Hospitals move linen, meals and supplies in wheeled carts, and porters spend much of a shift pushing them. They need a low, driverless cart transport robot that drives under a standing cart, lifts it clear of the floor and carries it to another ward, among patients, visitors and staff. It parks in dead-end bays, so it must run equally well both ways and turn on the spot. If it dies in a corridor, one porter must be able to free it and push it away with its cart. It works indoors on smooth floors and is wiped down daily with disinfectant.

The maker is a small machinery builder with cutting, forming, machining, welding and coating shops. Outside suppliers offer castings, mouldings, formed plastics, extrusions, rubber, springs, printing and electronics.

| Item | Target or limit |
|---|---|
| Volume | 60 a year |
| Payload | 200 kg, cart included; centre of gravity up to 1 m above the floor |
| Space under carts (fixed) | 580 mm wide, 335 mm high |
| Cart wheels raised | at least 40 mm, within 10 s |
| Length | at most 1,350 mm |
| Robot's mass | 120 kg |
| Speed with cart | at least 1 m/s |
| Floors | 1:12 ramps, 10 mm sills |
| Stop on brakes alone, level, full speed | within 0.5 m |
| Supply | 25.6 V; 4 h at 200 W average |
| Floor dock (fixed) | 28.8 V, 40 A; two sprung shoes 50 mm apart, 24 mm high free, 19 mm when pressed |
| Safety | ISO 3691-4 |
| Cost | factory cost under €22,000; special tooling under €15,000 in all |

**Design reasoning**

**Under 335 and between the cart's wheels**

The cart fixes the envelope. I take 552 mm over the bumpers, which leaves 14 a side in the 580 opening, and 309 over the lowered deck, which leaves 26 above. A stroke of 80 brings the deck to 389 and the cart's wheels 54 off the floor.

Adding up the heavy pieces gives about 135 kg for the robot, more than I am allowed, so I size everything for 335 kg with the cart. A 1:12 ramp then needs 335 × 9.81 / 12 = 274 N, and rolling at 2% adds 66 N.

To turn on the spot and run both ways, the two drive wheels stand at mid-length with a pair of castors at each end. With the drive wheels at one end, the other end would swing about twice as far at every steering correction, and there are only 14 a side under a cart.

**Grip without springs**

Six wheels on a rigid frame would leave the drive wheels hanging at the foot of a ramp. The usual cure is a spring over each drive wheel, but it fails here. With gearbox drag, braking takes 369 N per wheel, which at a friction of 0.5 needs 738 N of load. The empty robot weighs only 662 N a side, so such a spring would lift it off its castors.

I use levers instead. On each side a swing arm carries the drive wheel and one castor, a second arm carries the other castor, and a link joins their inner ends. Half of a centred load goes to the drive wheels and a quarter to each castor pair, so grip grows with the cart. Three degrees of swing lets a wheel stand 22 above or below the castors' line; a ramp's edge needs 420 / 12 / 2 = 18.

The arms are 10 mm S235 plate. Each castor carries about 403 N, up to 238 from the pivot when its wheels trail outward, or 96 N m. At the pivot, with the tube's hole taken out, the section has 2,750 mm³, so the stress is 35 MPa. That leaves room for shocks. Rubber buffers soften the ends of travel, then steel lands on steel.

Each 160 mm wheel needs 340 × 0.08 / 2 = 13.6 N m on the ramp. A 400 W motor of 1.27 N m through a 20:1 right-angle gearbox gives 22 N m, at 1.2 m/s. The right angle lets the motor lie lengthwise. A 1.3 N m spring brake on each motor gives 2 × 1.3 × 20 / 0.08 = 650 N at the tyres.

**Raising a cart level**

A scissor lift is the obvious choice. With 560 mm arms and 60 between its pivots when down, its actuator must pull 2,190 / tan 6.15° = 20 kN, and it fills the bay where the battery belongs. Four separately driven screws cost four motors and drives, and must be kept level by software.

I put in four Tr16 × 4 screws, two beyond each end of the bay, and tie them together with one 06B chain and one motor. Cart and deck weigh 2,190 N, so each screw takes 547 N on an axial ball bearing with a rating near 10 kN. At 42% efficiency the four screws need 3.3 N m; the 200 W motor gives 11.5 N m through the same gearbox. At 150 rpm the deck rises 10 mm/s. The lead angle is 5.2 degrees, so I don't rely on the thread to hold: the motor has a brake.

The deck only rests on tubular posts above the nuts, so the drive cannot pull it down. Side loads go to four 20 mm rods. On a brake stop of 2.2 m/s², gearbox drag included, 223 kg gives 491 N at 82 above the guides. If one rod takes it all, that is 40 N m and 51 MPa.

**People around it**

A safety scanner looks out of a slot at each end. While the robot drives in under a cart, the scanners' fields are cut down to let the cart's legs pass, so there it creeps at 0.1 m/s and relies on switching edges. These stand at least 20 ahead of the covers all round. They switch after 4 mm and give 12 more. Each end has a stop button in a sunken well. Every stop cuts the brakes' coils through a safety relay, whatever the drives do.

The deck's side flanges end 27 above the side bands, and 25 at the lift's lower stop. With a gap of 3 they would crush a finger under the weight of deck and cart. Raised by 80, they still cover the walls' top edges by 10, corners included. Legs on the deck's end flanges close its corners; they dip through notches in the bridges, so that their feet stay behind the bands over the whole stroke.

A latching handle in the left side pulls both wheel brakes open by cable, with no current.

**What sixty a year allows**

The tooling limit decides the processes. An injection mould for a cover 500 wide would use up the whole allowance, so the covers are vacuum formed from 4 mm ABS with 3 degrees of draft, and bonded ribs carry a knee down to the shelf. The frame is laser-cut S235: a 4 mm base, 3 mm walls and bulkheads, and two 8 mm bridges that carry the lift. Castings would need patterns. The lift's seats are milled in one plane after welding, because the screws must stand parallel. To save mass, shelves, belly plate and electronics plate are aluminium. The deck skin and end skirts, which are wiped and scuffed most, are 304.

Wherever I can, one part serves both sides or both ends: walls, arms, skirts and bands. Motors, gearboxes, wheels, castors, bearings, chain, sensors and controls are bought.

**Power and cables**

A 25.6 V, 40 Ah lithium iron phosphate pack holds 1,024 Wh. It stands in the bay beside the lift motor. At the far end two copper plates hang 8 lower than the bumper, so the dock's shoes touch nothing else. The battery cannot make them live until the charge contactor closes.

The drives and most of the controls sit on one plate above the wheels. Trunk cables run in a duct along each wall. Motor leads flex with the arms' swing, and the deck's sensor leads unroll as it rises.

**Putting it together**

The frame is welded, milled and coated first. Each side's running gear is built on the bench and goes in from below on two pins. Lift motor, screws and chain follow; the four nuts are set level before the chain is closed. Then come the electronics and the deck frame. Each guide rod is tightened where its own guide holds it, so that the deck sinks by its own weight. The battery lifts out once the deck skin is off, with the chain and deck frame in place. A wheel comes off through an arch in the wall, and a scanner from below once the bumper is off.

**Against the brief**

- Payload 200 kg: the sums above carry a centred cart; stopping and turning with its centre 1 m up and 50 off the middle is to be tested.
- Cart space: met, 552 × 309 in 580 × 335.
- Wheels raised: met, 54 mm against 40; the full stroke takes 8 s of the 10 allowed.
- Length: met, 1,212 mm against 1,350.
- Mass: missed, about 135 kg against 120. Losing 15 kg takes an aluminium frame, to be calculated anew: will the buyer accept 135?
- Speed: met, 1.2 m/s against 1.
- Ramps: met for torque (13.6 N m of 22) and wheel travel (18 of 22). Climbing takes a friction of 340 / (335 × 9.81 / 2) = 0.21, so grip on a wet ramp stays open until that friction is measured. Sills of 10 mm: to be tested, at a crawl. There a pair of 80 mm castors needs a push of √(40² − 30²) / 30 × 806 = 711 N, above the motors' rated 550 but within their peak, and a friction of 0.43. The drive wheels themselves need √(80² − 70²) / 70 = 0.55 at a square edge, more than the 0.5 I take for a dry floor. So they may slip there even in the dry, and on a wet floor already when the castors climb: larger wheels and castors, or a speed that carries it over, must be worked out.
- Stop: to be tested. On the level it takes 1.2² / (2 × 650 / 335) = 0.37 m once the brakes have closed, which leaves them only about 0.1 s to close. If they take longer, full speed must come down: at 1 m/s they have 0.24 s. I estimate that it needs a friction of nearly 0.5, so on a wet floor the wheels slide. Down a 1:12 ramp the 0.37 m grows to 0.64 m. The scanners' fields must reach past the longest stop, which is down a wet ramp. At a friction of 0.25 the drive wheels hold 0.25 × 335 × 9.81 / 2 = 411 N there against 274, so the stop takes 1.2² / (2 × 137 / 335) = 1.8 m once the brakes have closed. I set the field at full speed to 2.5 m; where walls or doors leave less, the robot slows down and takes a shorter field. It must do so at a ramp's foot too, where the beam, about 160 up, meets the floor ahead after 160 × 12 = 1,920 mm: at 0.9 m/s the wet stop takes 0.9² / (2 × 137 / 335) = 1.0 m, and a field of 1.8 m will do. Below a friction of 0.17 it wouldn't stop on that ramp at all, so the wet friction is to be measured before the fields are set.
- Supply: met, 1,024 / 200 = 5.1 h against 4, so the pack may lose a fifth of its capacity.
- Dock: as drawn the faces are 50 apart and 19 above the floor, just the shoes' pressed height. Build tolerances and tyre wear are still to be added up; if the shoes can't go below 19, the plates must be thinner by that much.
- Freeing a dead robot: missed. On the level the handle does it; the push, which I estimate at 140 N there, is to be tested. Latched open on a ramp, it rolls off (274 N against 140), so the porter must hold the release open, from where he pushes. How the brake cables reach both ends, and what he holds there with a cart on top, has to be worked out.
- ISO 3691-4: missed until the load cells and the held brake release are in, and then to be tested.
- Disinfectant: to be tested with the hospital's own agents, above all on the ABS covers, which some of them crack where screws and bonds stress the sheet; if so, the plastic must change.
- Cost: not costed, and nor is the special tooling; quotes and shop hours must be set against the €22,000 and €15,000 before release. Formed covers, flat-cut parts, shared parts and a single lift motor serve it.

It has some weak spots. A cart's centre must lie within about 50 of the deck's middle; at 100 off, I estimate that a brake stop tilts the body onto the arms' stops. Load cells at the nut posts must find that centre, and the robot must set down a cart that lies further off. Each cell has to fit round its screw, between post and cross bar, and its lead has to ride with the deck; both have to be worked out. There is no hand crank: with a flat battery, the lift needs the dock or the service socket.

Open points, none of them in the model that follows:

- Holding up its release: load cells, held brake release, the way over sills, and the costing.
- For the buyer, before the frame is cut: the mass.

design.py (build123d, millimetres) builds the pieces and their assembly, and ends with product, the parts list, where each made piece names the folder of its shop programs. Part 1 of 4:

FILE: design.py
"""Hospital cart transport robot: it drives under a cart, lifts it on its deck and carries it away.

X runs across the robot, Y along it, Z up. Both ends are alike; their pieces are drawn for the +Y end.
"""
import functools
import math

from build123d import *


LOW = (Align.CENTER, Align.CENTER, Align.MIN)
HIGH = (Align.CENTER, Align.CENTER, Align.MAX)
SIDES = (1, -1)
CLEAR = {3: 3.4, 4: 4.5, 5: 5.5, 6: 6.6, 8: 9, 10: 11}  # clearance holes, ISO 273
PITCH = {3: 0.5, 4: 0.7, 5: 0.8, 6: 1, 8: 1.25, 10: 1.5}
CLINCH, CLINCH_BODY = {4: 5.4, 5: 6.4}, {4: 7.9, 5: 8.7}  # self-clinching nuts: the hole in the sheet, and the body
RIVET_NUT_HOLE, RIVET_NUT_HEAD = 7, 8.2  # M5, countersunk
LEAD_IN = 0.5

# End covers
HALF_W, DECK_TOP = 250, 305
COVER_Y, COVER_Z, COVER_NOSE = 319, 200, 583
COVER_T, COVER_DRAFT, COVER_SLOPE = 4, 3, 5.5
COVER_CORNER, COVER_EDGE = 42, 8
NOSE_ANGLE, NOSE_R = 8, 80
COVER_SCREWS_Y, COVER_SCREW_UP = (385, 470), 21
RIBS_ALONG, RIB_T, RIB_H, RIB_HALF, RIB_LEGS_X, RIB_LEG_W, RIB_PLAY = (108, 222), 6, 16, 190, (25, 120, 182), 14, 0.5
CONTROLS_Y, CONTROL_Z = (495, 460, 425), 258  # reset button, main key and service socket, in the far cover's left side
STOP_X, STOP_Y = -152, 482
WELL_RIM, WELL_MOUTH, WELL_FOOT, WELL_DEPTH, WELL_T, WELL_LIP = 90, 82, 60, 30, 2.5, 1.5
PANEL_HOLE, PANEL_THREAD = 22.3, 22  # control units to IEC 60947-5-1

# Deck
DECK_HALF, DECK_T, DECK_BEND = 315, 2, 6
DECK_SIDE_Z, DECK_SIDE_R, BAND_TOP = 209, 5, 182  # between them a finger has 25, even at the lift's lower stop
APRON_HALF, APRON_WING, APRON_Z = 237, 245, 205  # the flange that closes each end of the raised deck
APRON_LEG_X, APRON_LEG_Z = (231, 243), 95  # its legs fill the slits in the side walls over the whole stroke, and dip through the bridges
TONGUE_X, TONGUE_W, TONGUE_Z = 70, 30, 183  # the deck switch sees this tongue of the near apron only while the deck is down
EDGING_T, EDGING_HALF, EDGING_OUT, EDGING_IN, EDGING_WIDE = 4, 299, 231, 188, 146
DECK_SCREW_X, DECK_SCREW_Y = 215, 269
TUBE_W, TUBE_H, TUBE_T, TUBE_R, TUBE_X, TUBE_HALF = 30, 20, 3, 4, 220, 305
TUBE_Z = DECK_TOP - DECK_T - TUBE_H
BAR_W, BAR_T = 60, 8
MID_TUBES_Y = (-37, 110)  # clear of the battery's way out and of the plugs on the rail
BAR_Z = TUBE_Z - BAR_T
CART_SENSOR_Y, CART_SENSOR_SUNK, SENSOR_D, SENSOR_L = -150, 1.5, 12, 42  # M12 x 1 sensors

# Skirts, side panels and bumpers
SLOT_Z, SLOT_END = 126, 355
PANEL_T, BAND_T, GAP = 1.5, 3, 3
SKIRT_NOSE, SKIRT_CORNER = 548, 40
PANEL_SCREWS = [(y, z) for y in (-330, -100, 100, 330) for z in (66, 108)]
SKIRT_SCREWS = [(385, 88), (450, 88)]
# Each safety edge stands 20 or more ahead of its cover, all round. It switches after 4 and gives 16; a stop from the creep speed of 0.1 m/s takes 9 more than those 4.
BUMPER_HALF, BUMPER_NOSE, BUMPER_BACK, BUMPER_ARC, BUMPER_CORNER = 276, 606, 228, 850, 85
BUMPER_T, CARRIER_T, CARRIER_LAP, BUMPER_TIPS_Y = 20, 3, 21, 512
EDGE_DEPTH, EDGE_R, EDGE_WALL, EDGE_STRIP, EDGE_CAP = 22, 9, 2, 2, 3
C_RAIL_DEPTH, C_RAIL_WALL, C_RAIL_MOUTH = 7, 2, 10  # the rail that holds the edge's foot
CARRIER_SCREWS = [(s * x, y) for s in SIDES for x, y in ((234, 284), (234, 465), (140, 516), (64, 526))]
EDGE_LEAD_X, EDGE_LEAD_Y, EDGE_LEAD_Z, EDGE_LEAD_HOLE, EDGE_LEAD_D = 228, 300, 41, 9, 5
FLOOR_T, FLOOR_BACK = 1.5, SLOT_END + 1  # the floor of the scanner slot
LAMP_INSET, LAMP_W, LAMP_H, LAMP_FROM = 4, 6, 10, (110, 372)  # smoked strips round the corners of that floor

# Frame
BASE_Z, BASE_T, WALL_T, BRIDGE_T = 30, 4, 3, 8
BASE_TOP, BRIDGE_Z = BASE_Z + BASE_T, SLOT_Z - BRIDGE_T
WALL_X, WALL_TOP, WALL_END = 242, 299, 470
WALL_EDGE_Y, WALL_SLIT_Y = DECK_HALF - DECK_T - 3, 310
WALL_OUT = WALL_X + WALL_T
SKIRT_HALF = WALL_OUT + PANEL_T
BAY_HALF, BULKHEAD_Y, BULKHEAD_TOP = 235, 322, 299.5
SLING_X, SLING_Z, SLING_D = 170, 265, 30
SEAT_Z, SEAT_W = SLOT_Z - 1, 63  # the seats of the lift's housings are milled in one plane after welding
WINDOW_X, WINDOW_Y, WINDOW_RIM = 95, 380, 18.5  # the castors rise into windows in the bridges; just past the droop buffers' touch, their pads land on the windows' inner edges
BELLY, BELLY_T, BELLY_SCREWS = (150, -62, 222), 2, [(s * x, y) for s in SIDES for x, y in ((100, -45), (136, 212))]
BELLY_NOTCH = (12, 26)  # at both near corners, where the rocker links and their screws dip
RAIL, RAIL_T, RAIL_HALF, TRAY_Z = 20, 3, 225, 186
TRAY_SCREW_X, TRAY_SCREWS_Y = 230, (-205, 0, 205)
GROMMET_HOLE, GROMMET_BORE = 30, 24
TRUNK_X, TRUNK_Z, TRUNK_RISE_Y, TRUNK_NOTCH = 219, 185, 353, (204, 365)  # the trunk cables pass under the aprons
CHARGE_WAY_X, CHARGE_WAY_Y, CHARGE_WAY_Z = 90, 210, 75

# Castors
CASTOR_X, CASTOR_Y, CASTOR_D, CASTOR_H, CASTOR_TRAIL, CASTOR_ROOM = 155, 420, 80, 98, 28, 156
CASTOR_HOLES, CASTOR_PLATE, CASTOR_PLATE_T = (80, 60), (100, 80), 4
CASTOR_PAD_T, PAD_TAIL_Y, PAD_TAIL_W, PAD_HOLE = 10, 312, 36, 40
ARM_TIP_Y, TAB_Y, TAB_L, TAB_H, TAB_PLAY = CASTOR_Y - CASTOR_PLATE[1] / 2 - 4, 335, 30, 8, 0.2  # a tab of each arm stands in a slot of its pad

# Running gear. On each side a swing arm carries the drive wheel and the far castor, a castor arm carries the near castor,
# and a link joins their inner ends. The levers put half of any load on the drive wheels and a quarter on each pair of castors, and all
# six wheels keep the floor where it lies up to 22 above or below the castors' line (a 1:12 ramp needs 18).
# The pivots stand far apart, since they and not the castors set how hard the robot can brake without tilting.
WHEEL_D, WHEEL_W, WHEEL_X = 160, 50, 200
AXLE_Z, ARM_X, ARM_T, ARM_SWING = WHEEL_D / 2, 160, 10, 3
PIVOTS_Y, PIVOT_Z = (210, -249), 55  # low, so that driving and braking shift little load
PIVOT_D, PIVOT_SEAT, PIVOT_TUBE_D, PIVOT_TUBE_L, PIVOT_TUBE_X, PIVOT_BOSS_R = 16, 18, 28, 66, 156, 22
LINK_Y, LINK_Z, LINK_T, LINK_R, LINK_SEAT, LINK_PIN, LINK_PLAY = -52, (55, 95), 8, 12, 12, 10, 0.4
ARM_PLAY, ARM_NOTCH_Z = 5, 98
LUG_T, LUG_W, LUG_PLAY, LUG_TOP = 8, 44, 1.5, 87
LUGS_X = (PIVOT_TUBE_X - LUG_PLAY - LUG_T, PIVOT_TUBE_X + PIVOT_TUBE_L + LUG_PLAY)
PIN_L, PIN_GROOVE_D, KEEPER_T, KEEPER_RISE, KEEPER_SPAN = 93, 12, 3, 20, 24
BUFFER_L, BUFFER_H = 40, 15
HORN_SWING = ARM_SWING + 0.3  # here a horn beside the bump buffer lands on the wheel housing's shelf, and keeps the tyre off the housing
WASHER_D, WASHER_T = 30, 4
HOOD_T, HOOD_X, HOOD_Z, HOOD_HALF, HOOD_FLANGE_Z = 3, (143, 172), 177, 95, 140  # the wheel housing: its shelf's edge, its cheek and its top
RELEASE_Y, RELEASE_Z, RELEASE_L = 140, 110, 40  # the brake release handle, in the left wall

# Gearmotors: a 60 mm servo flange on a right-angle gearbox
RATIO, GEAR_W, GEAR_L, GEAR_INPUT_Z, GEAR_INPUT_Y = 20, 62, 100, -70, 45
GEAR_PILOT, GEAR_PCD, OUTPUT_D, OUTPUT_SHOULDER = 40, 52, 20, 15
MOTOR_W, MOTOR_L, MOTOR_PILOT, MOTOR_PCD, MOTOR_SHAFT = 60, 95, 50, 70, 14
BRAKE_L, ENCODER_L, MOTOR_SOCKETS, MOTOR_SOCKET_R = 30, 22, (80, 110, 136), 40
BRAKE_LEVER_R, BRAKE_LEVER_W, BRAKE_LEVER_T, BRAKE_WIRE_Z = 46, 8, 4, -MOTOR_L - 5
ABUTMENT_X, ABUTMENT_T, ABUTMENT_H, ABUTMENT_W = -20, 8, 33, 10  # the lug on each wheel brake that its Bowden sheath pushes against; a key passes it to the motor's screws
ADJUSTER_L, ADJUSTER_HEAD, ADJUSTER_OUT, SHEATH_D, SHEATH_SEAT, SHEATH_SPAN = 16, 10, 8, 5, 7, 10

# Lift. The screws stand whole chain pitches apart, so that all four nuts can be timed level.
STROKE, OVERTRAVEL = 80, 2
CHAIN_PITCH, CHAIN_ROLLER, TEETH, TOOTH_T, SPROCKET_L = 9.525, 6.35, 15, 5.3, 25  # ISO 606 06B-1
PITCH_R = CHAIN_PITCH / 2 / math.sin(math.pi / TEETH)
SCREW_X, SCREW_Y = 27 * CHAIN_PITCH / 2, 59 * CHAIN_PITCH / 2
LIFT_MOTOR_Y, IDLER_X, IDLER_W = 190, 53.2, 9  # the idlers stand where 210 links are taut
SCREW_D, SCREW_LEAD, SCREW_ROOT, NUT_BORE, NUT_ROOT, THREAD_FLAT, THREAD_ANGLE = 16, 4, 11.5, 12, 16.5, 1.4, 30  # Tr16 x 4, ISO 2904
JOURNAL_D, JOURNAL_L, SCREW_COLLAR, SCREW_RELIEF, SCREW_L, TAIL_L = 12, 57.5, 3, 8, 132, 17
TAIL_RELIEF = (7.7, 3)  # DIN 76
KEY_W, KEY_L, KEY_DEEP, KEY_Z = 4, 16, 2.5, -12  # DIN 6885
FLANGE_D, FLANGE_T, FLANGE_PCD, SPIGOT_D = 62, 8, 50, 40
HOUSING_DROP, HOUSING_FLOOR, RADIAL, THRUST, TAIL_BUSH_D = 20, 8, (28, 8), (26, 9), 14  # seats for 6001 and 51101
RADIAL_SEAT = RADIAL[0] - 0.02  # N7, as the housing is aluminium
THRUST_SEAT = THRUST[0] + 1  # wide, so that the housing washer centres itself on its balls
THRUST_BALL, THRUST_RACE, THRUST_WASHER, SPACER_D, SPACER_T = 4.762, 9.5, 3.2, 17, 3
SCREW_Z = SEAT_Z + FLANGE_T + SPACER_T + SPROCKET_L
CHAIN_Z, CHAIN_INSIDE, CHAIN_PLATE_T = SCREW_Z - TOOTH_T / 2, 5.72, 2.5
CHAIN_GUIDE, CHAIN_GUIDE_SCREWS = (23, 168, 5), [(160, s * 60) for s in SIDES]
CHAIN_GUIDE_Z = CHAIN_Z - CHAIN_INSIDE / 2 - CHAIN_PLATE_T - 0.2 - CHAIN_GUIDE[2]
NUT_Z, NUT_L, NUT_D, NUT_FLANGE, NUT_REGISTER, POST_D, POST_BORE = 180, 30, 24, 12, 4, 50, 44
FORK_T, FORK_W, FORK_PCD, FORK_PLAY, FORK_PIN = 6, 54, 35, 0.5, 8  # the shoulders of its screws take their preload
COLLAR_D, COLLAR_BORE, COLLAR_L = 20, SCREW_D + 0.1, NUT_Z - OVERTRAVEL - SCREW_Z
NUT_RIDGE = (SCREW_Z + SCREW_COLLAR + SCREW_RELIEF - NUT_Z) % SCREW_LEAD  # where the screw's ridge crosses +X
POST_L = BAR_Z - NUT_Z - NUT_FLANGE
GUIDE_X, ROD_D, GUIDE_D, GUIDE_SEAT, GUIDE_RECESS, GUIDE_SPIGOT, BUSH_LIP = 193, 20, 34, 23, 6, 4, 1.5
GUIDE_H = BAR_Z - OVERTRAVEL - BUSH_LIP - SEAT_Z
ROD_L = BAR_Z - (SEAT_Z + GUIDE_RECESS - BUSH_LIP - OVERTRAVEL - STROKE)
ROD_THREAD, ROD_DRILL = 18, 23
ROD_HOLE, ROD_WASHER_T = 10, 1.6  # each rod floats 1 each way under the deck, and is screwed tight where its own guide holds it
LIFT_FACE_Z = SCREW_Z - TOOTH_T - OUTPUT_SHOULDER
BRACKET_T, BRACKET_W = 4, 92
BRACKET_SCREWS = [(s * 35, z) for s in SIDES for z in (70, 102)]
SWITCHES_Z, SWITCH_GAP, SWITCH_SLOT = (NUT_Z - 2, NUT_Z + STROKE - 2), 1.5, 8  # both lift switches see the lower edge of one nut
SWITCH_FACE_X = SCREW_X - POST_D / 2 - SWITCH_GAP
SWITCH_BRACKET_X, SWITCH_BRACKET_W, SWITCH_SCREWS_X = 82, 30, (16, 36)
POST_SWITCH_DROP, SWITCH_BLOCK, SWITCH_BLOCK_X, SWITCH_BLOCK_SPAN = 11, (10, 36, 22), 86, 23  # this switch rides on the deck, and loses its post if the deck stays behind the nuts
IDLER_SPACER_D, IDLER_SPACER_L = 22, CHAIN_Z - IDLER_W / 2 - SLOT_Z
IDLER_TRAVEL, IDLER_BAR = 14, (130, 24, 10)

# Battery and charging
BATTERY, BATTERY_Y, PAD_T, PAD_SQUEEZE = (260, 160, 180), -138, 4, 0.5
BATTERY_TRAY_T, BATTERY_LIP, BATTERY_SCREWS = 3, 30, (200, 100)
BATTERY_Z = BASE_TOP + BATTERY_TRAY_T + PAD_T - PAD_SQUEEZE
STRAP_T, STRAP_W, STRAP_FEET_X, STRAP_Y, STRAP_ROD_L = 5, 40, 139, -170, 210  # the rods stand inside the chain
CHARGE_Y, CHARGE_X, CHARGE_PLATE, CHARGE_SCREWS = 355, 25, (40, 100, 15), 44  # the plates hang 8 below the bumper: a dock's shoes touch nothing else
CHARGE_RAMP_H, CHARGE_RAMP_ANGLE, CHARGE_THREAD, CHARGE_DRILL = 7, 30, 10, 12
INSULATOR, INSULATOR_SCREWS = (124, 142, 12), (108, 126)
CHARGE_BUSH_D, CHARGE_BUSH_L, CHARGE_COLLAR = 12, INSULATOR[2] + 0.6, (18, 3)  # longer than the thickest insulator, so that the joint is all metal
LUG_PALM, LUG_TUBE, LUG_REACH, SPRING_WASHER_T = 2, 7.5, 24, 0.5

# Electrics
SHEET_T, SHELF_T, SHELF_BEND, SHELF_Z, LINER_T = 3, 5, 7, 201, 2
TRAY_TOP, SHELF_TOP, TRAY_FRONT = TRAY_Z + SHEET_T, SHELF_Z + SHELF_T, -38
LINER = [(-241, 357), (-60, 424), (60, 424), (241, 357)]
SHELF_POSTS = [(s * x, y) for s in SIDES for x, y in ((150, 342), (40, 410))]
SHELF_WAY_Y, SOUNDER_Y = 392, 548
SCANNER_Y, SCANNER_W, SCANNER_SCREWS = 480, 90, (60, 34)
CRADLE, CRADLE_FLOOR, CRADLE_GAP, CRADLE_SCREWS, DOWEL_D, DOWEL_DEEP = (140, 50, 28), 8, 98, (120, 32), 4, 7
CRADLE_Z = BRIDGE_Z - CRADLE[2]
DUCT_W, DUCT_H, DUCT_T, DUCT_X = 25, 45, 1.5, 224
MOTOR_WAYS = [(80, 150), (-80, 150), (0, 55)]
DIN_RAIL, DIN_RAIL_L, DIN_RAIL_SCREWS = (-145, 25), 112, 84  # 35 x 7.5 rail, EN 60715
BOARD, BOARD_AT, BOARD_HOLES, BOARD_STANDOFF = (80, 100, 1.6), (160, 22), (70, 90), 10
BOARD_PLUGS = {"supply": (-14, -42), "can": (14, -42), "far end": (32, -22), "near end": (32, 16), "deck": (12, 42), "charge": (-16, 42)}
PORT_H, FOOT_T = 6, 3
# Boxed units: body, distance between the two screws in its feet, sockets on its top
UNITS = {
    "Servo drive": ((70, 96, 30), 108, [(-15, -14), (-15, 0), (-15, 14), (18, -36), (18, -22), (18, 8), (18, 34), (-15, 36)]),  # motor, brake, encoder, plus, minus, bus in and out, logic supply
    "Fuse holder": ((28, 60, 25), 72, [(0, -20), (0, 0), (7, 20), (-7, 20)]),  # battery, control rail, traction, charging
    "Contactor": ((44, 44, 50), 56, [(0, -13), (0, 13), (-13, 0)]),  # in, out, coil and mirror contact
    "Brake relay": ((28, 50, 25), 60, [(x, y) for x in (-7, 7) for y in (-18, 6, -6, 18)]),  # to the three brakes, coil and feedback, from the three drives, spare
    "Precharge relay": ((28, 44, 25), 56, [(0, -14), (0, 0), (0, 14)]),  # out, in, coil
    "Diode module": ((28, 44, 25), 56, [(0, -14), (0, 0), (-7, 14), (7, 14)]),  # out, from the battery, from the charge plates, their sense lead
    "Power block": ((48, 76, 30), 88, [(x, y) for x in (-12, 12) for y in range(-30, 31, 12)]),  # six plus, then six minus
    "Junction box": ((30, 150, 20), 162, [(x, y) for x in (-7, 7) for y in range(-60, 61, 20)]),
    "Computer": ((150, 76, 40), 88, [(-55, -26), (-30, -26), (-5, -26)]),
    "Wireless client": ((56, 76, 30), 88, [(-14, -26), (14, -26)]),
    "Tag reader": ((56, 76, 55), 88, []),
}
# Units on the rail: place along it, width, sockets on its top, height of its plugs
RAIL_UNITS = {
    "Safety controller": (-32, 45, [(x, y) for x in (-11, 11) for y in range(-36, 37, 18)], PORT_H),
    "Ethernet switch": (4, 25, [(0, y) for y in (-34, -17, 0, 17, 34)], 25),
    "DC converter": (36, 36, [(x, y) for x in (-9, 9) for y in range(-36, 37, 18)], PORT_H),
}
RAIL_UNIT_L, RAIL_UNIT_H = 90, 58
SHELF_UNITS_X, SHELF_UNITS_Y, JUNCTION_Y = (60, 150), 478, 352


def tan(degrees):
    return math.tan(math.radians(degrees))


def cos(degrees):
    return math.cos(math.radians(degrees))


def sin(degrees):
    return math.sin(math.radians(degrees))


def ring(pcd, count=4, start=45):
    """Points on a bolt circle."""
    return [(pcd / 2 * cos(start + k * 360 / count), pcd / 2 * sin(start + k * 360 / count)) for k in range(count)]


def grid(size, x=0, y=0):
    """The four corners of a rectangle about x, y."""
    return [(x + i * size[0] / 2, y + j * size[1] / 2) for i in SIDES for j in SIDES]


def at(x=0, y=0, z=0, way=(0, 0, 1), across=None):
    """A place whose own Z points along way."""
    return Location(Plane((x, y, z), x_dir=across or ((0, 1, 0) if abs(way[0]) == 1 else (1, 0, 0) if way[0] == 0 else None), z_dir=way))


def lifted(z):
    return Pos(0, 0, z)


UP, DOWN = (0, 0, 1), (0, 0, -1)
ENDS = [Rot(0, 0, 0), Rot(0, 0, 180)]
COVER_PLANE = Plane((0, COVER_Y, DECK_TOP), x_dir=(1, 0, 0), z_dir=(0, sin(COVER_SLOPE), cos(COVER_SLOPE)))
WELL_PLACE = Location(COVER_PLANE) * Pos(STOP_X, (STOP_Y - COVER_Y) / cos(COVER_SLOPE))
COVER_SCREW_PLACES = [at(s * (HALF_W - COVER_SCREW_UP * tan(COVER_DRAFT)), y, COVER_Z + COVER_SCREW_UP, (s * cos(COVER_DRAFT), 0, sin(COVER_DRAFT)), (0, 1, 0)) for s in SIDES for y in COVER_SCREWS_Y]
CONTROL_PLACES = [at((CONTROL_Z - COVER_Z) * tan(COVER_DRAFT) - HALF_W, y, CONTROL_Z, (-cos(COVER_DRAFT), 0, sin(COVER_DRAFT)), (0, 1, 0)) for y in CONTROLS_Y]
RIB_PLACES = [Location(COVER_PLANE) * Pos(0, along, -COVER_T) for along in RIBS_ALONG]
RELEASE_PLACE = at(-WALL_OUT, RELEASE_Y, RELEASE_Z, (-1, 0, 0))
TRAY_UNITS = [("Servo drive", Pos(150, 150)), ("Servo drive", Pos(-150, 150) * Rot(0, 0, 180)), ("Servo drive", Pos(0, 122) * Rot(0, 0, 90)), ("Fuse holder", Pos(-64, 10)),
              ("Contactor", Pos(0, 6) * Rot(0, 0, -90)), ("Contactor", Pos(0, 200) * Rot(0, 0, 90)), ("Power block", Pos(76, 22)),
              ("Precharge relay", Pos(53, 200)), ("Diode module", Pos(-53, 200)), ("Brake relay", Pos(-54, 70) * Rot(0, 0, 90))]
JUNCTION_PLACE = Pos(0, JUNCTION_Y) * Rot(0, 0, 90)


def feet(name, place):
    """The two screws of a boxed unit."""
    return [place * Pos(0, s * UNITS[name][1] / 2) for s in SIDES]


def nose_plan(half, tip, corner, back, inset=0):
    """The plan of an end: straight sides, round corners and a shallow V, drawn in by inset."""
    half, tip = half - inset, tip - inset / cos(NOSE_ANGLE)
    shoulder = tip - half * tan(NOSE_ANGLE)
    with BuildSketch() as plan:
        Polygon((-half, back), (half, back), (half, shoulder), (0, tip), (-half, shoulder), align=None)
        fillet(plan.vertices().group_by(Axis.Y)[1], corner - inset)
        fillet(plan.vertices().sort_by(Axis.Y)[-1], NOSE_R - inset)
    return plan.sketch


def skirt_plan(back, inset=0):
    return nose_plan(SKIRT_HALF, SKIRT_NOSE, SKIRT_CORNER, back, inset)


def bumper_plan(inset=0):
    """The plan of a bumper: straight sides and a bowed front."""
    half, radius, centre = BUMPER_HALF - inset, BUMPER_ARC - inset, BUMPER_NOSE - BUMPER_ARC
    shoulder = centre + math.sqrt(radius ** 2 - half ** 2)
    with BuildSketch() as plan:
        with BuildLine():
            Polyline((-half, shoulder), (-half, BUMPER_BACK), (half, BUMPER_BACK), (half, shoulder))
            ThreePointArc((half, shoulder), (0, centre + radius), (-half, shoulder))
        make_face()
        fillet(plan.vertices().group_by(Axis.Y)[-1], BUMPER_CORNER - inset)
    return plan.sketch


def bent(points, t, r):
    """The section of a sheet t thick whose middle follows the points, with bends of inside radius r."""
    points = [Vector(*p) for p in points]
    ways = [(b - a).normalized() for a, b in zip(points, points[1:])]
    faces, bends = ([], []), []
    for p, a, b in zip(points, ways[:1] + ways, ways + ways[-1:]):
        out, turn = Vector(-a.Y - b.Y, a.X + b.X) * (t / 2 / (1 + a.dot(b))), a.cross(b).Z
        for face, side in zip(faces, SIDES):
            face.append(p + out * side)
            if abs(turn) > 1e-6:
                bends.append((face[-1], r if turn * side > 0 else r + t))
    with BuildSketch() as section:
        Polygon(*faces[1], *faces[0][::-1], align=None)
        for corner, radius in bends:
            fillet(section.vertices().sort_by_distance(corner)[0], radius)
    return section.sketch


def turned(*points):
    """Half the section of a round piece about Z, from (diameter, z) points."""
    with BuildSketch(Plane.XZ) as section:
        Polygon(*[(d / 2, z) for d, z in points], align=None)
    return section.sketch


# ---------------------------------------------------------------- Covers, deck and bumpers

def cover_form(inset, back, below=0):
    """The solid that an end cover encloses: its outside, or with inset its inside."""
    with BuildPart() as form:
        foot = nose_plan(HALF_W, COVER_NOSE, COVER_CORNER, back, inset / cos(COVER_DRAFT) - below * tan(COVER_DRAFT))
        extrude(Pos(0, 0, COVER_Z - below) * foot, amount=DECK_TOP - COVER_Z + below + 20, dir=UP, taper=COVER_DRAFT)
        split(bisect_by=COVER_PLANE.offset(-inset), keep=Keep.BOTTOM)
        fillet(form.faces().sort_by(Axis.Z)[-1].edges(), COVER_EDGE - inset)
    return form.part


def make_end_cover():
    with BuildPart() as cover:
        add(cover_form(0, COVER_Y - 30))
        add(cover_form(COVER_T, COVER_Y - 30, below=5), mode=Mode.SUBTRACT)
        split(bisect_by=Plane.XZ.offset(-COVER_Y), keep=Keep.BOTTOM)
        with Locations(WELL_PLACE):
            Cylinder(WELL_MOUTH / 2 + 0.25, 4 * COVER_T, mode=Mode.SUBTRACT)
        with Locations(*COVER_SCREW_PLACES):
            Cylinder(CLEAR[6] / 2, 4 * COVER_T, mode=Mode.SUBTRACT)  # wide, so that the cover can grow with heat
    return cover.part


def make_control_cover():
    with BuildPart() as cover:
        add(make_end_cover())
        with Locations(*CONTROL_PLACES):
            Cylinder(PANEL_HOLE / 2, 4 * COVER_T, mode=Mode.SUBTRACT)
    return cover.part


def cover_rib(place):
    """A comb that is bonded under the cover, its top on z = 0; its legs carry a foot or a knee down to the shelf."""
    depth = (place.position.Z - RIB_T / 2 * sin(COVER_SLOPE) - SHELF_TOP - RIB_PLAY) / cos(COVER_SLOPE)
    with BuildPart() as rib:
        with BuildSketch(Plane.XZ):
            Rectangle(2 * RIB_HALF, RIB_H, align=(Align.CENTER, Align.MAX))
            with Locations(*[(s * x, 0) for s in SIDES for x in RIB_LEGS_X]):
                Rectangle(RIB_LEG_W, depth, align=(Align.CENTER, Align.MAX))
            fillet(vertices().filter_by_position(Axis.Y, -RIB_H - 1, 1 - RIB_H).filter_by_position(Axis.X, -RIB_LEGS_X[-1], RIB_LEGS_X[-1]), 6)
        extrude(amount=RIB_T / 2, both=True)
    return rib.part


def make_cover_rib():
    return cover_rib(RIB_PLACES[0])


def make_nose_rib():
    return cover_rib(RIB_PLACES[1])


def make_stop_well():
    floor, neck = -WELL_DEPTH, -COVER_T - 1
    with BuildPart() as well:
        revolve(turned((PANEL_HOLE, floor), (WELL_FOOT - 2 * WELL_T, floor), (WELL_MOUTH - 2 * WELL_T, neck), (WELL_MOUTH - 2 * WELL_T, WELL_LIP), (WELL_RIM - 2, WELL_LIP),
                       (WELL_RIM, LEAD_IN), (WELL_RIM, 0), (WELL_MOUTH, 0), (WELL_MOUTH, neck), (WELL_FOOT - 1, floor - WELL_T), (PANEL_HOLE, floor - WELL_T)), Axis.Z)
        fillet(well.edges().filter_by(GeomType.CIRCLE).group_by(Axis.Z)[-1].sort_by(SortBy.RADIUS)[0], WELL_LIP)
    return well.part


def make_end_skirt():
    with BuildPart() as skirt:
        extrude(skirt_plan(SLOT_END), amount=SLOT_Z - BASE_Z)
        extrude(skirt_plan(SLOT_END - 1, PANEL_T), amount=SLOT_Z - BASE_Z, mode=Mode.SUBTRACT)
        with BuildSketch(Plane.YZ):
            with Locations(*[(y, z - BASE_Z) for y, z in SKIRT_SCREWS]):
                Circle(CLEAR[6] / 2)
        extrude(amount=HALF_W, both=True, mode=Mode.SUBTRACT)
    return skirt.part


def make_side_panel():
    with BuildPart() as panel:
        with BuildSketch(Plane.YZ):
            with Locations((0, BASE_Z)):
                Rectangle(2 * SLOT_END - 1, BAND_TOP - GAP - BASE_Z, align=(Align.CENTER, Align.MIN))
            with Locations(*[(s * SLOT_END, BASE_Z) for s in SIDES]):  # notched, so that it comes off past the bumpers
                Rectangle(2 * (SLOT_END - BUMPER_BACK + 2), 2 * (BUMPER_T + 2), mode=Mode.SUBTRACT)
            fillet(vertices(), 1)
            with Locations(*PANEL_SCREWS):
                Circle(CLEAR[5] / 2 + 0.25, mode=Mode.SUBTRACT)
        extrude(amount=PANEL_T)
    return panel.part


def make_left_side_panel():
    with BuildPart() as panel:
        add(make_side_panel())
        with Locations(at(0, -RELEASE_Y, RELEASE_Z, (1, 0, 0))):  # it comes off over the brake release handle
            Cylinder(15.5, 4 * PANEL_T, mode=Mode.SUBTRACT)
    return panel.part


def make_side_band():
    with BuildPart() as band:
        with BuildSketch(Plane.YZ):
            with Locations((0, SLOT_Z)):
                Rectangle(2 * SLOT_END - 1, COVER_Z - 0.5 - SLOT_Z, align=(Align.CENTER, Align.MIN))
            with Locations((0, BAND_TOP)):
                RectangleRounded(2 * (DECK_HALF + GAP), 300, GAP, align=(Align.CENTER, Align.MIN), mode=Mode.SUBTRACT)
        extrude(amount=BAND_T)
    return band.part


def make_deck_skin():
    top, side, end = -DECK_T / 2, HALF_W - DECK_T / 2, DECK_HALF - DECK_T / 2
    low, apron, foot, shoulder = DECK_SIDE_Z - DECK_TOP, APRON_Z - DECK_TOP, APRON_LEG_Z - DECK_TOP, -DECK_BEND - DECK_T - 0.5
    wing = [(APRON_LEG_X[0], apron), (APRON_LEG_X[0], foot), (APRON_LEG_X[1], foot), (APRON_LEG_X[1], BAND_TOP + GAP - DECK_TOP), (APRON_WING, apron), (APRON_WING, shoulder)]
    with BuildPart() as skin:
        extrude(Plane.XZ * bent([(-side, low), (-side, top), (side, top), (side, low)], DECK_T, DECK_BEND), amount=DECK_HALF, both=True)
        fillet(skin.edges().filter_by(Axis.X).group_by(Axis.Z)[0], DECK_SIDE_R)
        with Locations(*[(0, s * DECK_HALF) for s in SIDES]):
            Box(2 * (APRON_HALF + DECK_T), 2 * (DECK_BEND + 2 * DECK_T), 4 * DECK_T, mode=Mode.SUBTRACT)  # bend reliefs
        extrude(Plane.YZ * bent([(-end, apron), (-end, top), (end, top), (end, apron)], DECK_T, DECK_BEND), amount=APRON_HALF, both=True)
        for s in SIDES:  # wings and legs keep fingers out of the raised deck's corners
            with BuildSketch(Plane.XZ.offset(s * end)):
                Polygon(*wing, *[(-x, z) for x, z in wing[::-1]], align=None)
            extrude(amount=DECK_T / 2, both=True)
        with Locations((TONGUE_X, -end, apron)):
            Box(TONGUE_W, DECK_T, APRON_Z - TONGUE_Z, align=HIGH)
        with BuildSketch():
            with Locations(*grid((2 * DECK_SCREW_X, 2 * DECK_SCREW_Y))):
                Circle(CLEAR[6] / 2)
            with Locations(*[(s * TUBE_X, CART_SENSOR_Y) for s in SIDES]):
                Circle(SENSOR_D / 2 + 2)  # for the cart sensors
        extrude(amount=-DECK_T, mode=Mode.SUBTRACT)
    return skin.part


def make_deck_edging():
    with BuildPart() as edging:
        with BuildSketch():
            with BuildLine():
                FilletPolyline((EDGING_OUT, 0), (EDGING_OUT, EDGING_HALF), (EDGING_WIDE, EDGING_HALF), (EDGING_WIDE, 268), (EDGING_IN, 178), (EDGING_IN, 0), radius=(6, 6, 30, 200))
                mirror(about=Plane.XZ)
            make_face()
            with Locations(*[(DECK_SCREW_X, s * DECK_SCREW_Y) for s in SIDES]):
                Circle(6, mode=Mode.SUBTRACT)
            with Locations((TUBE_X, CART_SENSOR_Y)):
                Circle(SENSOR_D / 2 + 1, mode=Mode.SUBTRACT)  # a black cart sensor looks up through here
        extrude(amount=EDGING_T / 2, both=True)
    return edging.part


def bumper_line(back=BUMPER_BACK):
    """The path along a bumper's face, from its right end to its left."""
    with BuildSketch() as plan:
        add(bumper_plan())
        split(bisect_by=Plane.XZ.offset(-back), keep=Keep.BOTTOM)
    return Wire(plan.edges().sort_by(Axis.Y)[1:])


def across_bumper(back=BUMPER_BACK):
    """The plane of a section at the right end of that path: X outward from the face, Y up from the carrier's top."""
    return Plane.XZ.shift_origin((BUMPER_HALF, 0, 0)).offset(-back)


def make_bumper():
    with BuildPart() as bumper:  # firm foam that lies on the carrier and closes the top between skirt and rail
        extrude(bumper_plan(EDGE_DEPTH + C_RAIL_DEPTH + 0.5), amount=BUMPER_T)
        split(bisect_by=Plane.XZ.offset(-BUMPER_TIPS_Y), keep=Keep.BOTTOM)
        extrude(skirt_plan(BUMPER_BACK, -0.5), amount=BUMPER_T, mode=Mode.SUBTRACT)
    return bumper.part


def make_bumper_carrier():
    with BuildPart() as carrier:  # it reaches out under the rail, which overhangs it for the weld
        extrude(bumper_plan(EDGE_DEPTH + C_RAIL_DEPTH / 2), amount=CARRIER_T)
        extrude(skirt_plan(BUMPER_BACK - 1, CARRIER_LAP), amount=CARRIER_T, mode=Mode.SUBTRACT)
        with Locations(*[(s * CASTOR_X, CASTOR_Y) for s in SIDES]):
            Hole(CASTOR_ROOM / 2)
        with Locations(*CARRIER_SCREWS):
            Hole(CLEAR[5] / 2)
    return carrier.part


def c_rail_outline():
    """The rail's section about its middle, open toward +X."""
    x, y, t, mouth = C_RAIL_DEPTH / 2, BUMPER_T / 2, C_RAIL_WALL, C_RAIL_MOUTH / 2
    half = [(-x, y), (x, y), (x, mouth), (x - t, mouth), (x - t, y - t), (t - x, y - t)]
    return [*half, *[(u, -v) for u, v in half[::-1]]]


def make_edge_rail():
    with BuildPart() as rail:  # C-rail 20 x 7
        with BuildSketch(across_bumper()):
            with Locations((-EDGE_DEPTH - C_RAIL_DEPTH / 2, BUMPER_T / 2)):
                Polygon(*c_rail_outline()[::-1], align=None)
        sweep(path=bumper_line())
        with Locations(at(BUMPER_HALF - EDGE_DEPTH, EDGE_LEAD_Y, EDGE_LEAD_Z - BASE_Z, (1, 0, 0))):
            Hole(EDGE_LEAD_D / 2, C_RAIL_DEPTH + 1)  # for the edge's lead
    return rail.part


def make_safety_edge():
    high, mid, slot = BUMPER_T + CARRIER_T, BUMPER_T / 2, C_RAIL_DEPTH - 2 * C_RAIL_WALL
    with BuildPart() as edge:  # a hollow rubber profile with a contact strip on its floor, a T-foot and a cap at each end
        with BuildSketch(across_bumper()):
            with Locations((0, BUMPER_T)):
                Rectangle(EDGE_DEPTH, high, align=(Align.MAX, Align.MAX))
            fillet(vertices().group_by(Axis.X)[-1], EDGE_R)
            with Locations((-EDGE_DEPTH, mid)):
                Rectangle(C_RAIL_WALL, C_RAIL_MOUTH - 0.6, align=(Align.MAX, Align.CENTER))
            with Locations((-EDGE_DEPTH - C_RAIL_WALL, mid)):
                Rectangle(slot - 0.4, BUMPER_T - 2 * C_RAIL_WALL - 1, align=(Align.MAX, Align.CENTER))
        sweep(path=bumper_line())
        with BuildSketch(across_bumper(BUMPER_BACK + EDGE_CAP)):
            with Locations((-EDGE_WALL, BUMPER_T - EDGE_WALL)):
                Rectangle(EDGE_DEPTH - 2 * EDGE_WALL - EDGE_STRIP, high - 2 * EDGE_WALL, align=(Align.MAX, Align.MAX))
            fillet(vertices().group_by(Axis.X)[-1], EDGE_R - EDGE_WALL)
        sweep(path=bumper_line(BUMPER_BACK + EDGE_CAP), mode=Mode.SUBTRACT)
    return edge.part


# ---------------------------------------------------------------- Welded frame

LIFT_SCREWS, GUIDES, IDLERS = [grid((2 * x, 2 * SCREW_Y)) for x in (SCREW_X, GUIDE_X)] + [[(s * IDLER_X, SCREW_Y) for s in SIDES]]
HOUSINGS, SWITCH_FEET = [(s * x, SCREW_Y) for s in SIDES for x in (SCREW_X, GUIDE_X)], [(x, SCREW_Y) for x in SWITCH_SCREWS_X]
CASTORS, STRAP_FEET = grid((2 * CASTOR_X, 2 * CASTOR_Y)), [(s * STRAP_FEET_X, STRAP_Y) for s in SIDES]

BUMPER_FEET, BATTERY_FEET = [(x, s * y) for x, y in CARRIER_SCREWS for s in SIDES], grid(BATTERY_SCREWS, 0, BATTERY_Y)
WALL_NUTS = [*PANEL_SCREWS, *[(s * y, z) for y, z in SKIRT_SCREWS for s in SIDES]]


def castor_pad_plan(grow=0):
    """The right far pad about its swivel: as wide as the castor's plate at the arm's tip, with a tail along the arm."""
    x, y, arm, root, tail = CASTOR_PLATE[0] / 2 + grow, CASTOR_PLATE[1] / 2 + grow, ARM_X + ARM_T / 2 - CASTOR_X, ARM_TIP_Y - CASTOR_Y - 4 - grow, PAD_TAIL_Y - CASTOR_Y - grow
    with BuildSketch() as plan:
        Polygon((x, y), (-x, y), (-x, root), (arm - PAD_TAIL_W / 2 - grow, tail), (arm + PAD_TAIL_W / 2 + grow, tail), (x, root), align=None)
        fillet(plan.vertices(), 8 + grow)
    return plan.sketch


def running_gear_opening():
    """The way by which the right side's arms, gearmotor and wheel go in from below."""
    inner, outer, motor = LUGS_X[0] + LUG_T, LUGS_X[1], ARM_X + GEAR_INPUT_Z
    slot, half, tubes = GUIDE_X - WASHER_D / 2 + 1, MOTOR_W / 2 + 6, (PIVOTS_Y[0] + PIVOT_TUBE_D / 2 + 4, -SCREW_Y + 6)
    tail, finger, wheel = GEAR_INPUT_Y + MOTOR_L + BRAKE_L + ENCODER_L + 8, PIVOTS_Y[0] - LUG_W / 2 - 6, WHEEL_D / 2 + 2
    link_x, link_y = ARM_X - LINK_PIN - 10, LINK_Y - LINK_R - 4
    with BuildSketch() as opening:
        Polygon((inner, -CASTOR_Y), (slot, -CASTOR_Y), (slot, tubes[1]), (outer, tubes[1]), (outer, -wheel), (HALF_W + 10, -wheel), (HALF_W + 10, wheel), (outer, wheel), (outer, tubes[0]),
                (slot, tubes[0]), (slot, CASTOR_Y), (inner, CASTOR_Y), (inner, finger), (motor + half, finger), (motor + half, tail), (motor - half, tail), (motor - half, -half),
                (link_x, -half), (link_x, link_y), (inner, link_y), align=None)
        fillet(opening.vertices(), 4)
        add(Pos(CASTOR_X, CASTOR_Y) * castor_pad_plan(3))
        add(Pos(CASTOR_X, -CASTOR_Y) * mirror(castor_pad_plan(3), Plane.XZ, mode=Mode.PRIVATE))
    return opening.sketch


def make_base_plate():
    opening = running_gear_opening()
    with BuildPart() as base:
        with BuildSketch():
            add(skirt_plan(0, PANEL_T + 0.5))
            mirror(about=Plane.XZ)
            with Locations(*CASTORS):
                Circle(CASTOR_ROOM / 2, mode=Mode.SUBTRACT)
            add(opening, mode=Mode.SUBTRACT)
            add(Rot(0, 180, 0) * opening, mode=Mode.SUBTRACT)
            with Locations(*[(0, s * SCANNER_Y) for s in SIDES]):
                RectangleRounded(CRADLE[0] + 6, CRADLE[1] + 6, 4, mode=Mode.SUBTRACT)
                RectangleRounded(SCANNER_W + 6, SCANNER_W + 6, 12, mode=Mode.SUBTRACT)
            with Locations((0, CHARGE_Y)):
                RectangleRounded(2 * CHARGE_X + CHARGE_PLATE[0] + 10, CHARGE_PLATE[1] + 10, 4, mode=Mode.SUBTRACT)
            with Locations(*LIFT_SCREWS):  # a socket reaches each nut from below
                Circle(13, mode=Mode.SUBTRACT)
            with Locations(*GUIDES):
                Circle(WASHER_D / 2 + 2, mode=Mode.SUBTRACT)
            with Locations(*grid(INSULATOR_SCREWS, 0, CHARGE_Y)):
                Circle(CLEAR[5] / 2, mode=Mode.SUBTRACT)
            with Locations(*BUMPER_FEET, *BELLY_SCREWS, *BATTERY_FEET, *STRAP_FEET):
                Circle(CLINCH[5] / 2, mode=Mode.SUBTRACT)
        extrude(amount=BASE_T)
    return base.part


def make_belly_plate():
    half, near, far = BELLY
    with BuildPart() as plate:  # it closes the openings under the gearmotors
        with BuildSketch():
            with Locations((0, (near + far) / 2)):
                RectangleRounded(2 * half, far - near, 8)
            with Locations(*[(s * half, near) for s in SIDES]):
                RectangleRounded(2 * BELLY_NOTCH[0], 2 * BELLY_NOTCH[1], 4, mode=Mode.SUBTRACT)
            fillet(vertices().filter_by(lambda v: (round(half - abs(v.X), 3), round(v.Y - near, 3)) in ((BELLY_NOTCH[0], 0), (0, BELLY_NOTCH[1]))), 4)
            with Locations(*BELLY_SCREWS):
                Circle(CLEAR[5] / 2 + 0.25, mode=Mode.SUBTRACT)
        extrude(amount=BELLY_T)
    return plate.part


def make_side_wall():
    with BuildPart() as wall:
        with BuildSketch(Plane.YZ):
            with Locations((0, BASE_TOP)):
                for half, top in ((WALL_END, BRIDGE_Z), (SLOT_END, SHELF_Z - 0.5), (WALL_EDGE_Y, WALL_TOP)):
                    Rectangle(2 * half, top - BASE_TOP, align=(Align.CENTER, Align.MIN))
            fillet(vertices().group_by(Axis.Y)[-1], 2)
            with Locations(*[(s * (WALL_SLIT_Y + COVER_Y) / 2, APRON_LEG_Z - OVERTRAVEL - 3) for s in SIDES]):  # the apron's legs run here, behind the side band
                Rectangle(COVER_Y - WALL_SLIT_Y, SHELF_Z + OVERTRAVEL + 3 - APRON_LEG_Z, align=(Align.CENTER, Align.MIN), mode=Mode.SUBTRACT)
            with Locations(*[(y, PIVOT_Z + 11) for y in PIVOTS_Y]):
                RectangleRounded(46, 48, 2, mode=Mode.SUBTRACT)  # a pivot pin and its keeper go in here
            with Locations((RELEASE_Y, RELEASE_Z)):
                Circle(PANEL_HOLE / 2, mode=Mode.SUBTRACT)
            with Locations((0, AXLE_Z / 2)):
                SlotCenterToCenter(AXLE_Z, WHEEL_D + 8, rotation=90, mode=Mode.SUBTRACT)  # the wheel is changed through this arch
            with Locations(*[(s * EDGE_LEAD_Y, EDGE_LEAD_Z) for s in SIDES]):
                Circle(EDGE_LEAD_HOLE / 2, mode=Mode.SUBTRACT)  # for a safety edge's lead, at both ends so that one wall serves both sides
            with Locations(*WALL_NUTS):
                Circle(CLINCH[5] / 2, mode=Mode.SUBTRACT)
        extrude(amount=WALL_T)
    return wall.part


def seat_plan():
    """The seat of the right screw housing and the guide beside it. It is open to the bridge's inner edge, where the face mill comes in."""
    with BuildSketch() as seat:
        with Locations(((SCREW_X + GUIDE_X) / 2, SCREW_Y)):
            SlotCenterToCenter(GUIDE_X - SCREW_X, SEAT_W)
        with Locations((SCREW_X, SCREW_Y)):
            Rectangle(SEAT_W, SCREW_Y - BAY_HALF + 1, align=(Align.CENTER, Align.MAX))
    return seat.sketch


def bridge_blank():
    """The bridge as it is welded in, before its seats are milled."""
    with BuildSketch() as windows:
        add(skirt_plan(WINDOW_Y, WINDOW_RIM))
        Rectangle(2 * WINDOW_X, 2 * COVER_NOSE, mode=Mode.SUBTRACT)
    with BuildPart() as bridge:
        with BuildSketch():
            add(skirt_plan(BAY_HALF, PANEL_T + 0.5))
            add(windows.sketch, mode=Mode.SUBTRACT)
            with Locations(*[(s * (WALL_X + 10), BAY_HALF) for s in SIDES]):
                Rectangle(20, 2 * (SLOT_END - BAY_HALF) + 1, mode=Mode.SUBTRACT)
            with Locations((0, SCANNER_Y)):
                RectangleRounded(SCANNER_W + 4, SCANNER_W + 4, 10, mode=Mode.SUBTRACT)
            with Locations((0, SHELF_WAY_Y - 12)):
                RectangleRounded(50, 64, 12, mode=Mode.SUBTRACT)  # cable way
            with Locations(*[(s * WALL_X, (WALL_SLIT_Y + COVER_Y) / 2) for s in SIDES]):  # the apron's legs dip through here
                Rectangle(2 * (WALL_X - APRON_LEG_X[0] + 2), COVER_Y - WALL_SLIT_Y, mode=Mode.SUBTRACT)
            with Locations((EDGE_LEAD_X, EDGE_LEAD_Y)):
                Circle(EDGE_LEAD_HOLE / 2, mode=Mode.SUBTRACT)
            with Locations(*IDLERS):
                SlotCenterToCenter(IDLER_TRAVEL, CLEAR[10], rotation=90, mode=Mode.SUBTRACT)  # the idlers slide here to tension the chain
            with Locations(*HOUSINGS):
                Circle(SPIGOT_D / 2 + 0.25, mode=Mode.SUBTRACT)
            with Locations(*[(s * CRADLE_SCREWS[0] / 2, SCANNER_Y) for s in SIDES]):
                Circle(DOWEL_D / 2 + 0.1, mode=Mode.SUBTRACT)
            with Locations(*SHELF_POSTS, *grid(CRADLE_SCREWS, 0, SCANNER_Y), *SWITCH_FEET):
                Circle(6 / 2, mode=Mode.SUBTRACT)  # M6
        extrude(amount=BRIDGE_T)
    return bridge.part


def make_bridge():
    seat = seat_plan()
    with BuildPart() as bridge:
        add(bridge_blank())
        for side in flipped(BRIDGE_T):
            extrude(side * seat, amount=SLOT_Z - SEAT_Z, dir=DOWN, mode=Mode.SUBTRACT)
        with Locations(*HOUSINGS):
            with Locations(*ring(FLANGE_PCD)):
                Hole(6 / 2)  # M6
    return bridge.part


def make_slot_floor():
    with BuildPart() as floor:  # it covers the bridge's windows
        with BuildSketch():
            add(skirt_plan(FLOOR_BACK, PANEL_T + 0.5))
            with Locations((0, SCANNER_Y)):
                RectangleRounded(SCANNER_W + 4, SCANNER_W + 4, 10, mode=Mode.SUBTRACT)
            with Locations((0, FLOOR_BACK)):  # behind the liner: room for the cable way and two posts
                RectangleRounded(2 * LINER[2][0] - 10, 2 * (LINER[2][1] - 5 - FLOOR_BACK), 6, mode=Mode.SUBTRACT)
        extrude(amount=FLOOR_T)
    return floor.part


def bulkhead_plan():
    with BuildSketch() as plan:
        with Locations((0, BASE_TOP)):
            Rectangle(2 * WALL_X, BRIDGE_Z - BASE_TOP, align=(Align.CENTER, Align.MIN))
        with Locations(*[(s * (ARM_X + ARM_T / 2), BASE_TOP) for s in SIDES]):  # the arms swing here
            RectangleRounded(ARM_T + 2 * ARM_PLAY, 2 * (ARM_NOTCH_Z - BASE_TOP), 4, mode=Mode.SUBTRACT)
    return plan.sketch


def make_lower_bulkhead():
    plan = bulkhead_plan()
    with BuildPart() as bulkhead:
        with BuildSketch(Plane.XZ):
            add(plan)
            with Locations(*[(s * CHARGE_WAY_X, CHARGE_WAY_Z) for s in SIDES]):
                Circle(GROMMET_HOLE / 2, mode=Mode.SUBTRACT)
            with Locations(*BRACKET_SCREWS):
                SlotCenterToCenter(3, CLEAR[5], rotation=90, mode=Mode.SUBTRACT)  # to line the motor's sprocket up with the chain
        extrude(amount=-WALL_T)
    return bulkhead.part

def make_battery_bulkhead():
    plan = bulkhead_plan()
    with BuildPart() as bulkhead:  # its ends lie on the castor arms' lugs, whose tubes and keepers pass under it
        with BuildSketch(Plane.XZ):
            add(plan)
            with Locations(*[(s * WALL_X, BASE_TOP) for s in SIDES]):
                Rectangle(2 * (WALL_X - LUGS_X[0]), 2 * (LUG_TOP - BASE_TOP), mode=Mode.SUBTRACT)
        extrude(amount=-WALL_T)
    return bulkhead.part


def make_upper_bulkhead():
    half = [(WALL_X, SLOT_Z), (WALL_X, 245), (WALL_X - 4, BULKHEAD_TOP - 8), (WALL_X - 12, BULKHEAD_TOP)]
    with BuildPart() as bulkhead:
        with BuildSketch(Plane.XZ):
            Polygon(*half, *[(-x, z) for x, z in half[::-1]], align=None)
            with Locations(*[(x, TRUNK_Z) for x in (TRUNK_X, 0, -TRUNK_X)]):
                Circle(GROMMET_HOLE / 2, mode=Mode.SUBTRACT)
            with Locations(*[(s * SLING_X, SLING_Z) for s in SIDES]):
                Circle(SLING_D / 2, mode=Mode.SUBTRACT)  # the robot is hoisted by these
            with Locations(*[(s * TONGUE_X, TRUNK_Z) for s in SIDES]):
                Circle(SENSOR_D / 2 + 0.25, mode=Mode.SUBTRACT)  # for the deck switch, on both sides so that the bulkhead goes in either way round
        extrude(amount=-WALL_T)
    return bulkhead.part


def pivot_lug(*horn):
    """A lug about its pin. Its horn lies against the bulkhead and reaches up to the bridge, so that a kerb doesn't bend the base plate."""
    foot, top = BASE_TOP - PIVOT_Z, LUG_TOP - PIVOT_Z
    with BuildPart() as lug:
        with BuildSketch(Plane.YZ):
            Polygon((-LUG_W / 2, foot), (horn[0][0], foot), *horn, (-LUG_W / 2, top), align=None)
            fillet(vertices().group_by(Axis.X)[0].sort_by(Axis.Y)[-1], 4)
            Circle(PIVOT_D / 2, mode=Mode.SUBTRACT)
            with Locations(*[(s * KEEPER_SPAN / 2, KEEPER_RISE) for s in SIDES]):
                Circle(5 / 2, mode=Mode.SUBTRACT)  # M5
        extrude(amount=LUG_T / 2, both=True)
    return lug.part


def make_pivot_lug():
    root, top, head = BAY_HALF - PIVOTS_Y[0], LUG_TOP - PIVOT_Z, BRIDGE_Z - PIVOT_Z
    return pivot_lug((root, head), (root - 8, head), (root - 36, top))


def make_castor_arm_lug():
    root, top, head = BAY_HALF + WALL_T + PIVOTS_Y[1], LUG_TOP - PIVOT_Z, BRIDGE_Z - PIVOT_Z
    return pivot_lug((LUG_W / 2, top), (root + 14, head), (root, head), (root, top))


def make_tray_rail():
    with BuildPart() as rail:  # angle 20 x 20 x 3, its corner on Y
        with BuildSketch(Plane.XZ):
            Polygon((0, 0), (-RAIL, 0), (-RAIL, -RAIL_T), (-RAIL_T, -RAIL_T), (-RAIL_T, -RAIL), (0, -RAIL), align=None)
        extrude(amount=RAIL_HALF, both=True)
        with Locations(*[(TRAY_SCREW_X - WALL_X, y) for y in TRAY_SCREWS_Y]):
            Hole(CLINCH[5] / 2)
    return rail.part


def make_wheel_housing():
    t, rail_x, rail_z = HOOD_T, WALL_X - RAIL_T, TRAY_Z - RAIL - 0.5
    shelf, cheek, top, end, first = CHAIN_GUIDE_Z - t / 2, HOOD_X[1] - t / 2, HOOD_Z - t / 2, HOOD_HALF - t / 2, HOOD_X[1] + 2 * t
    with BuildPart() as hood:  # it keeps the tyre's dirt off the chain; its shelf carries the chain guide and stops the arm
        extrude(Plane.XZ * bent([(HOOD_X[0], shelf), (cheek, shelf), (cheek, top), (rail_x, top)], t, t), amount=HOOD_HALF - 3 * t, both=True)
        extrude(Plane.YZ.offset(first) * bent([(-end, HOOD_FLANGE_Z), (-end, top), (end, top), (end, HOOD_FLANGE_Z)], t, t), amount=rail_x - first, dir=(1, 0, 0))
        with Locations(*[(rail_x, s * end, HOOD_FLANGE_Z) for s in SIDES]):  # both flanges reach the wall, under the tray rail
            Box(RAIL_T, t, rail_z - HOOD_FLANGE_Z, align=(Align.MIN, Align.CENTER, Align.MIN))
        with Locations(*[(x, y, CHAIN_GUIDE_Z) for x, y in CHAIN_GUIDE_SCREWS]):
            Hole(4 / 2, 2 * t)  # M4
    return hood.part


# ---------------------------------------------------------------- Running gear

def under_shelf(y, swing):
    """The height on the swing arm, at y, that meets the wheel housing's shelf when the wheel has risen by the angle swing."""
    return PIVOT_Z + (CHAIN_GUIDE_Z - HOOD_T - PIVOT_Z - (PIVOTS_Y[0] - y) * sin(swing)) / cos(swing)


# Each buffer meets its stop with its outer corner when the swing arm has turned through ARM_SWING. It only softens the touch: steel then lands on steel and takes the load.
DROOP_BUFFER_Y = PIVOTS_Y[0] + (BRIDGE_Z - PIVOT_Z - (CASTOR_H + BUFFER_H - PIVOT_Z) * cos(ARM_SWING)) / sin(ARM_SWING) - BUFFER_L / 2
ARM_TOP = under_shelf(-BUFFER_L / 2, ARM_SWING) - BUFFER_H


def castor_end(pivot):
    """An arm's edge from under its pivot, over the castor's sweep, to the seat of its pad; lengths count from the robot's middle."""
    belly = PIVOT_Z - PIVOT_BOSS_R
    return [(pivot - 25, belly), (pivot + 25, belly), (CASTOR_Y - 90, PIVOT_Z), (ARM_TIP_Y, CASTOR_H - 10), (ARM_TIP_Y, CASTOR_H), (pivot + 50, CASTOR_H), (pivot, PIVOT_Z + PIVOT_BOSS_R + 6)]


def make_swing_arm():
    side, tail, low, high = GEAR_PILOT / 2 + 8, LINK_Y - LINK_R, LINK_Z[0] - LINK_R, LINK_Z[0] + LINK_R
    horn = (-side, -BUFFER_L / 2)
    with BuildPart() as arm:
        with BuildSketch(Plane.YZ):
            with BuildLine():
                FilletPolyline((tail, low), (0, low), *castor_end(PIVOTS_Y[0]), (2 * side, AXLE_Z + 20), (side, ARM_TOP), (-side, ARM_TOP), (-side, high), (tail, high), close=True, radius=4)
            make_face()
            Polygon(*[(y, AXLE_Z) for y in horn], *[(y, under_shelf(y, HORN_SWING)) for y in horn[::-1]], align=None)  # the horn lands flat
            with Locations((TAB_Y, CASTOR_H)):
                Rectangle(TAB_L, 2 * TAB_H)
            with Locations((PIVOTS_Y[0], PIVOT_Z)):
                Circle(PIVOT_TUBE_D / 2 + 0.15, mode=Mode.SUBTRACT)
            with Locations((LINK_Y, LINK_Z[0])):
                Circle(8 / 2, mode=Mode.SUBTRACT)  # M8
            with Locations((0, AXLE_Z)):
                Circle(GEAR_PILOT / 2, mode=Mode.SUBTRACT)
                with Locations(*ring(GEAR_PCD)):
                    Circle(CLEAR[5] / 2, mode=Mode.SUBTRACT)
        extrude(amount=ARM_T)
        chamfer(arm.edges().filter_by(GeomType.CIRCLE).filter_by(lambda e: abs(e.radius - GEAR_PILOT / 2) < 0.01), LEAD_IN)  # on both faces: one arm serves both sides
    return arm.part


def make_castor_arm():
    nose, low, high = LINK_Y + LINK_R, LINK_Z[1] - LINK_R, LINK_Z[1] + LINK_R
    with BuildPart() as arm:
        with BuildSketch(Plane.YZ):
            with BuildLine():
                FilletPolyline((nose, low), (LINK_Y - 2 * LINK_R, low), *[(-y, z) for y, z in castor_end(-PIVOTS_Y[1])], (LINK_Y - 2 * LINK_R, high), (nose, high), close=True, radius=4)
            make_face()
            with Locations((-TAB_Y, CASTOR_H)):
                Rectangle(TAB_L, 2 * TAB_H)
            with Locations((PIVOTS_Y[1], PIVOT_Z)):
                Circle(PIVOT_TUBE_D / 2 + 0.15, mode=Mode.SUBTRACT)
            with Locations((LINK_Y, LINK_Z[1])):
                Circle(8 / 2, mode=Mode.SUBTRACT)  # M8
        extrude(amount=ARM_T, dir=(1, 0, 0))
    return arm.part


def make_castor_pad():
    plan = castor_pad_plan()
    with BuildPart() as pad:  # it lies on 60 of the arm, with a fillet weld of a = 4 along each side and a plug weld over the tab; turned over, it serves the other hand
        with BuildSketch():
            add(plan)
            Circle(PAD_HOLE / 2, mode=Mode.SUBTRACT)
            with Locations((ARM_X + ARM_T / 2 - CASTOR_X, TAB_Y - CASTOR_Y)):
                Rectangle(ARM_T + 2 * TAB_PLAY, TAB_L + 2 * TAB_PLAY, mode=Mode.SUBTRACT)
            with Locations(*grid(CASTOR_HOLES)):
                Circle(8 / 2, mode=Mode.SUBTRACT)  # M8
        extrude(amount=CASTOR_PAD_T / 2, both=True)
    return pad.part


def make_rocker_link():
    span = LINK_Z[1] - LINK_Z[0]
    with BuildPart() as link:
        with BuildSketch():
            SlotCenterToCenter(span, 2 * LINK_R)
            with Locations(*[(s * span / 2, 0) for s in SIDES]):
                Circle(LINK_SEAT / 2, mode=Mode.SUBTRACT)
        extrude(amount=LINK_T)
    return link.part


def make_pivot_tube():
    with BuildPart() as tube:
        Cylinder(PIVOT_TUBE_D / 2, PIVOT_TUBE_L, align=LOW)
        Hole(PIVOT_SEAT / 2)
        chamfer(tube.edges().filter_by(GeomType.CIRCLE), LEAD_IN)
    return tube.part


def pin_outline():
    d, groove = PIVOT_D - 0.05, LUGS_X[1] + LUG_T - LUGS_X[0]
    return [(d - 2, 0), (d, 1), (d, groove), (PIN_GROOVE_D, groove), (PIN_GROOVE_D, groove + KEEPER_T + 0.2), (d, groove + KEEPER_T + 0.2), (d, PIN_L - LEAD_IN), (d - 2 * LEAD_IN, PIN_L)]


def make_pivot_pin():
    with BuildPart() as pin:
        revolve(turned((0, 0), *pin_outline(), (0, PIN_L)), Axis.Z)
    return pin.part


def make_keeper_plate():
    with BuildPart() as keeper:  # its lower edge lies in the pin's groove
        with BuildSketch(Plane.YZ):
            with Locations((0, PIN_GROOVE_D / 2 + 0.2)):
                RectangleRounded(KEEPER_SPAN + 18, 22, 2, align=(Align.CENTER, Align.MIN))
            with Locations(*[(s * KEEPER_SPAN / 2, KEEPER_RISE) for s in SIDES]):
                Circle(CLEAR[5] / 2, mode=Mode.SUBTRACT)
        extrude(amount=KEEPER_T)
    return keeper.part
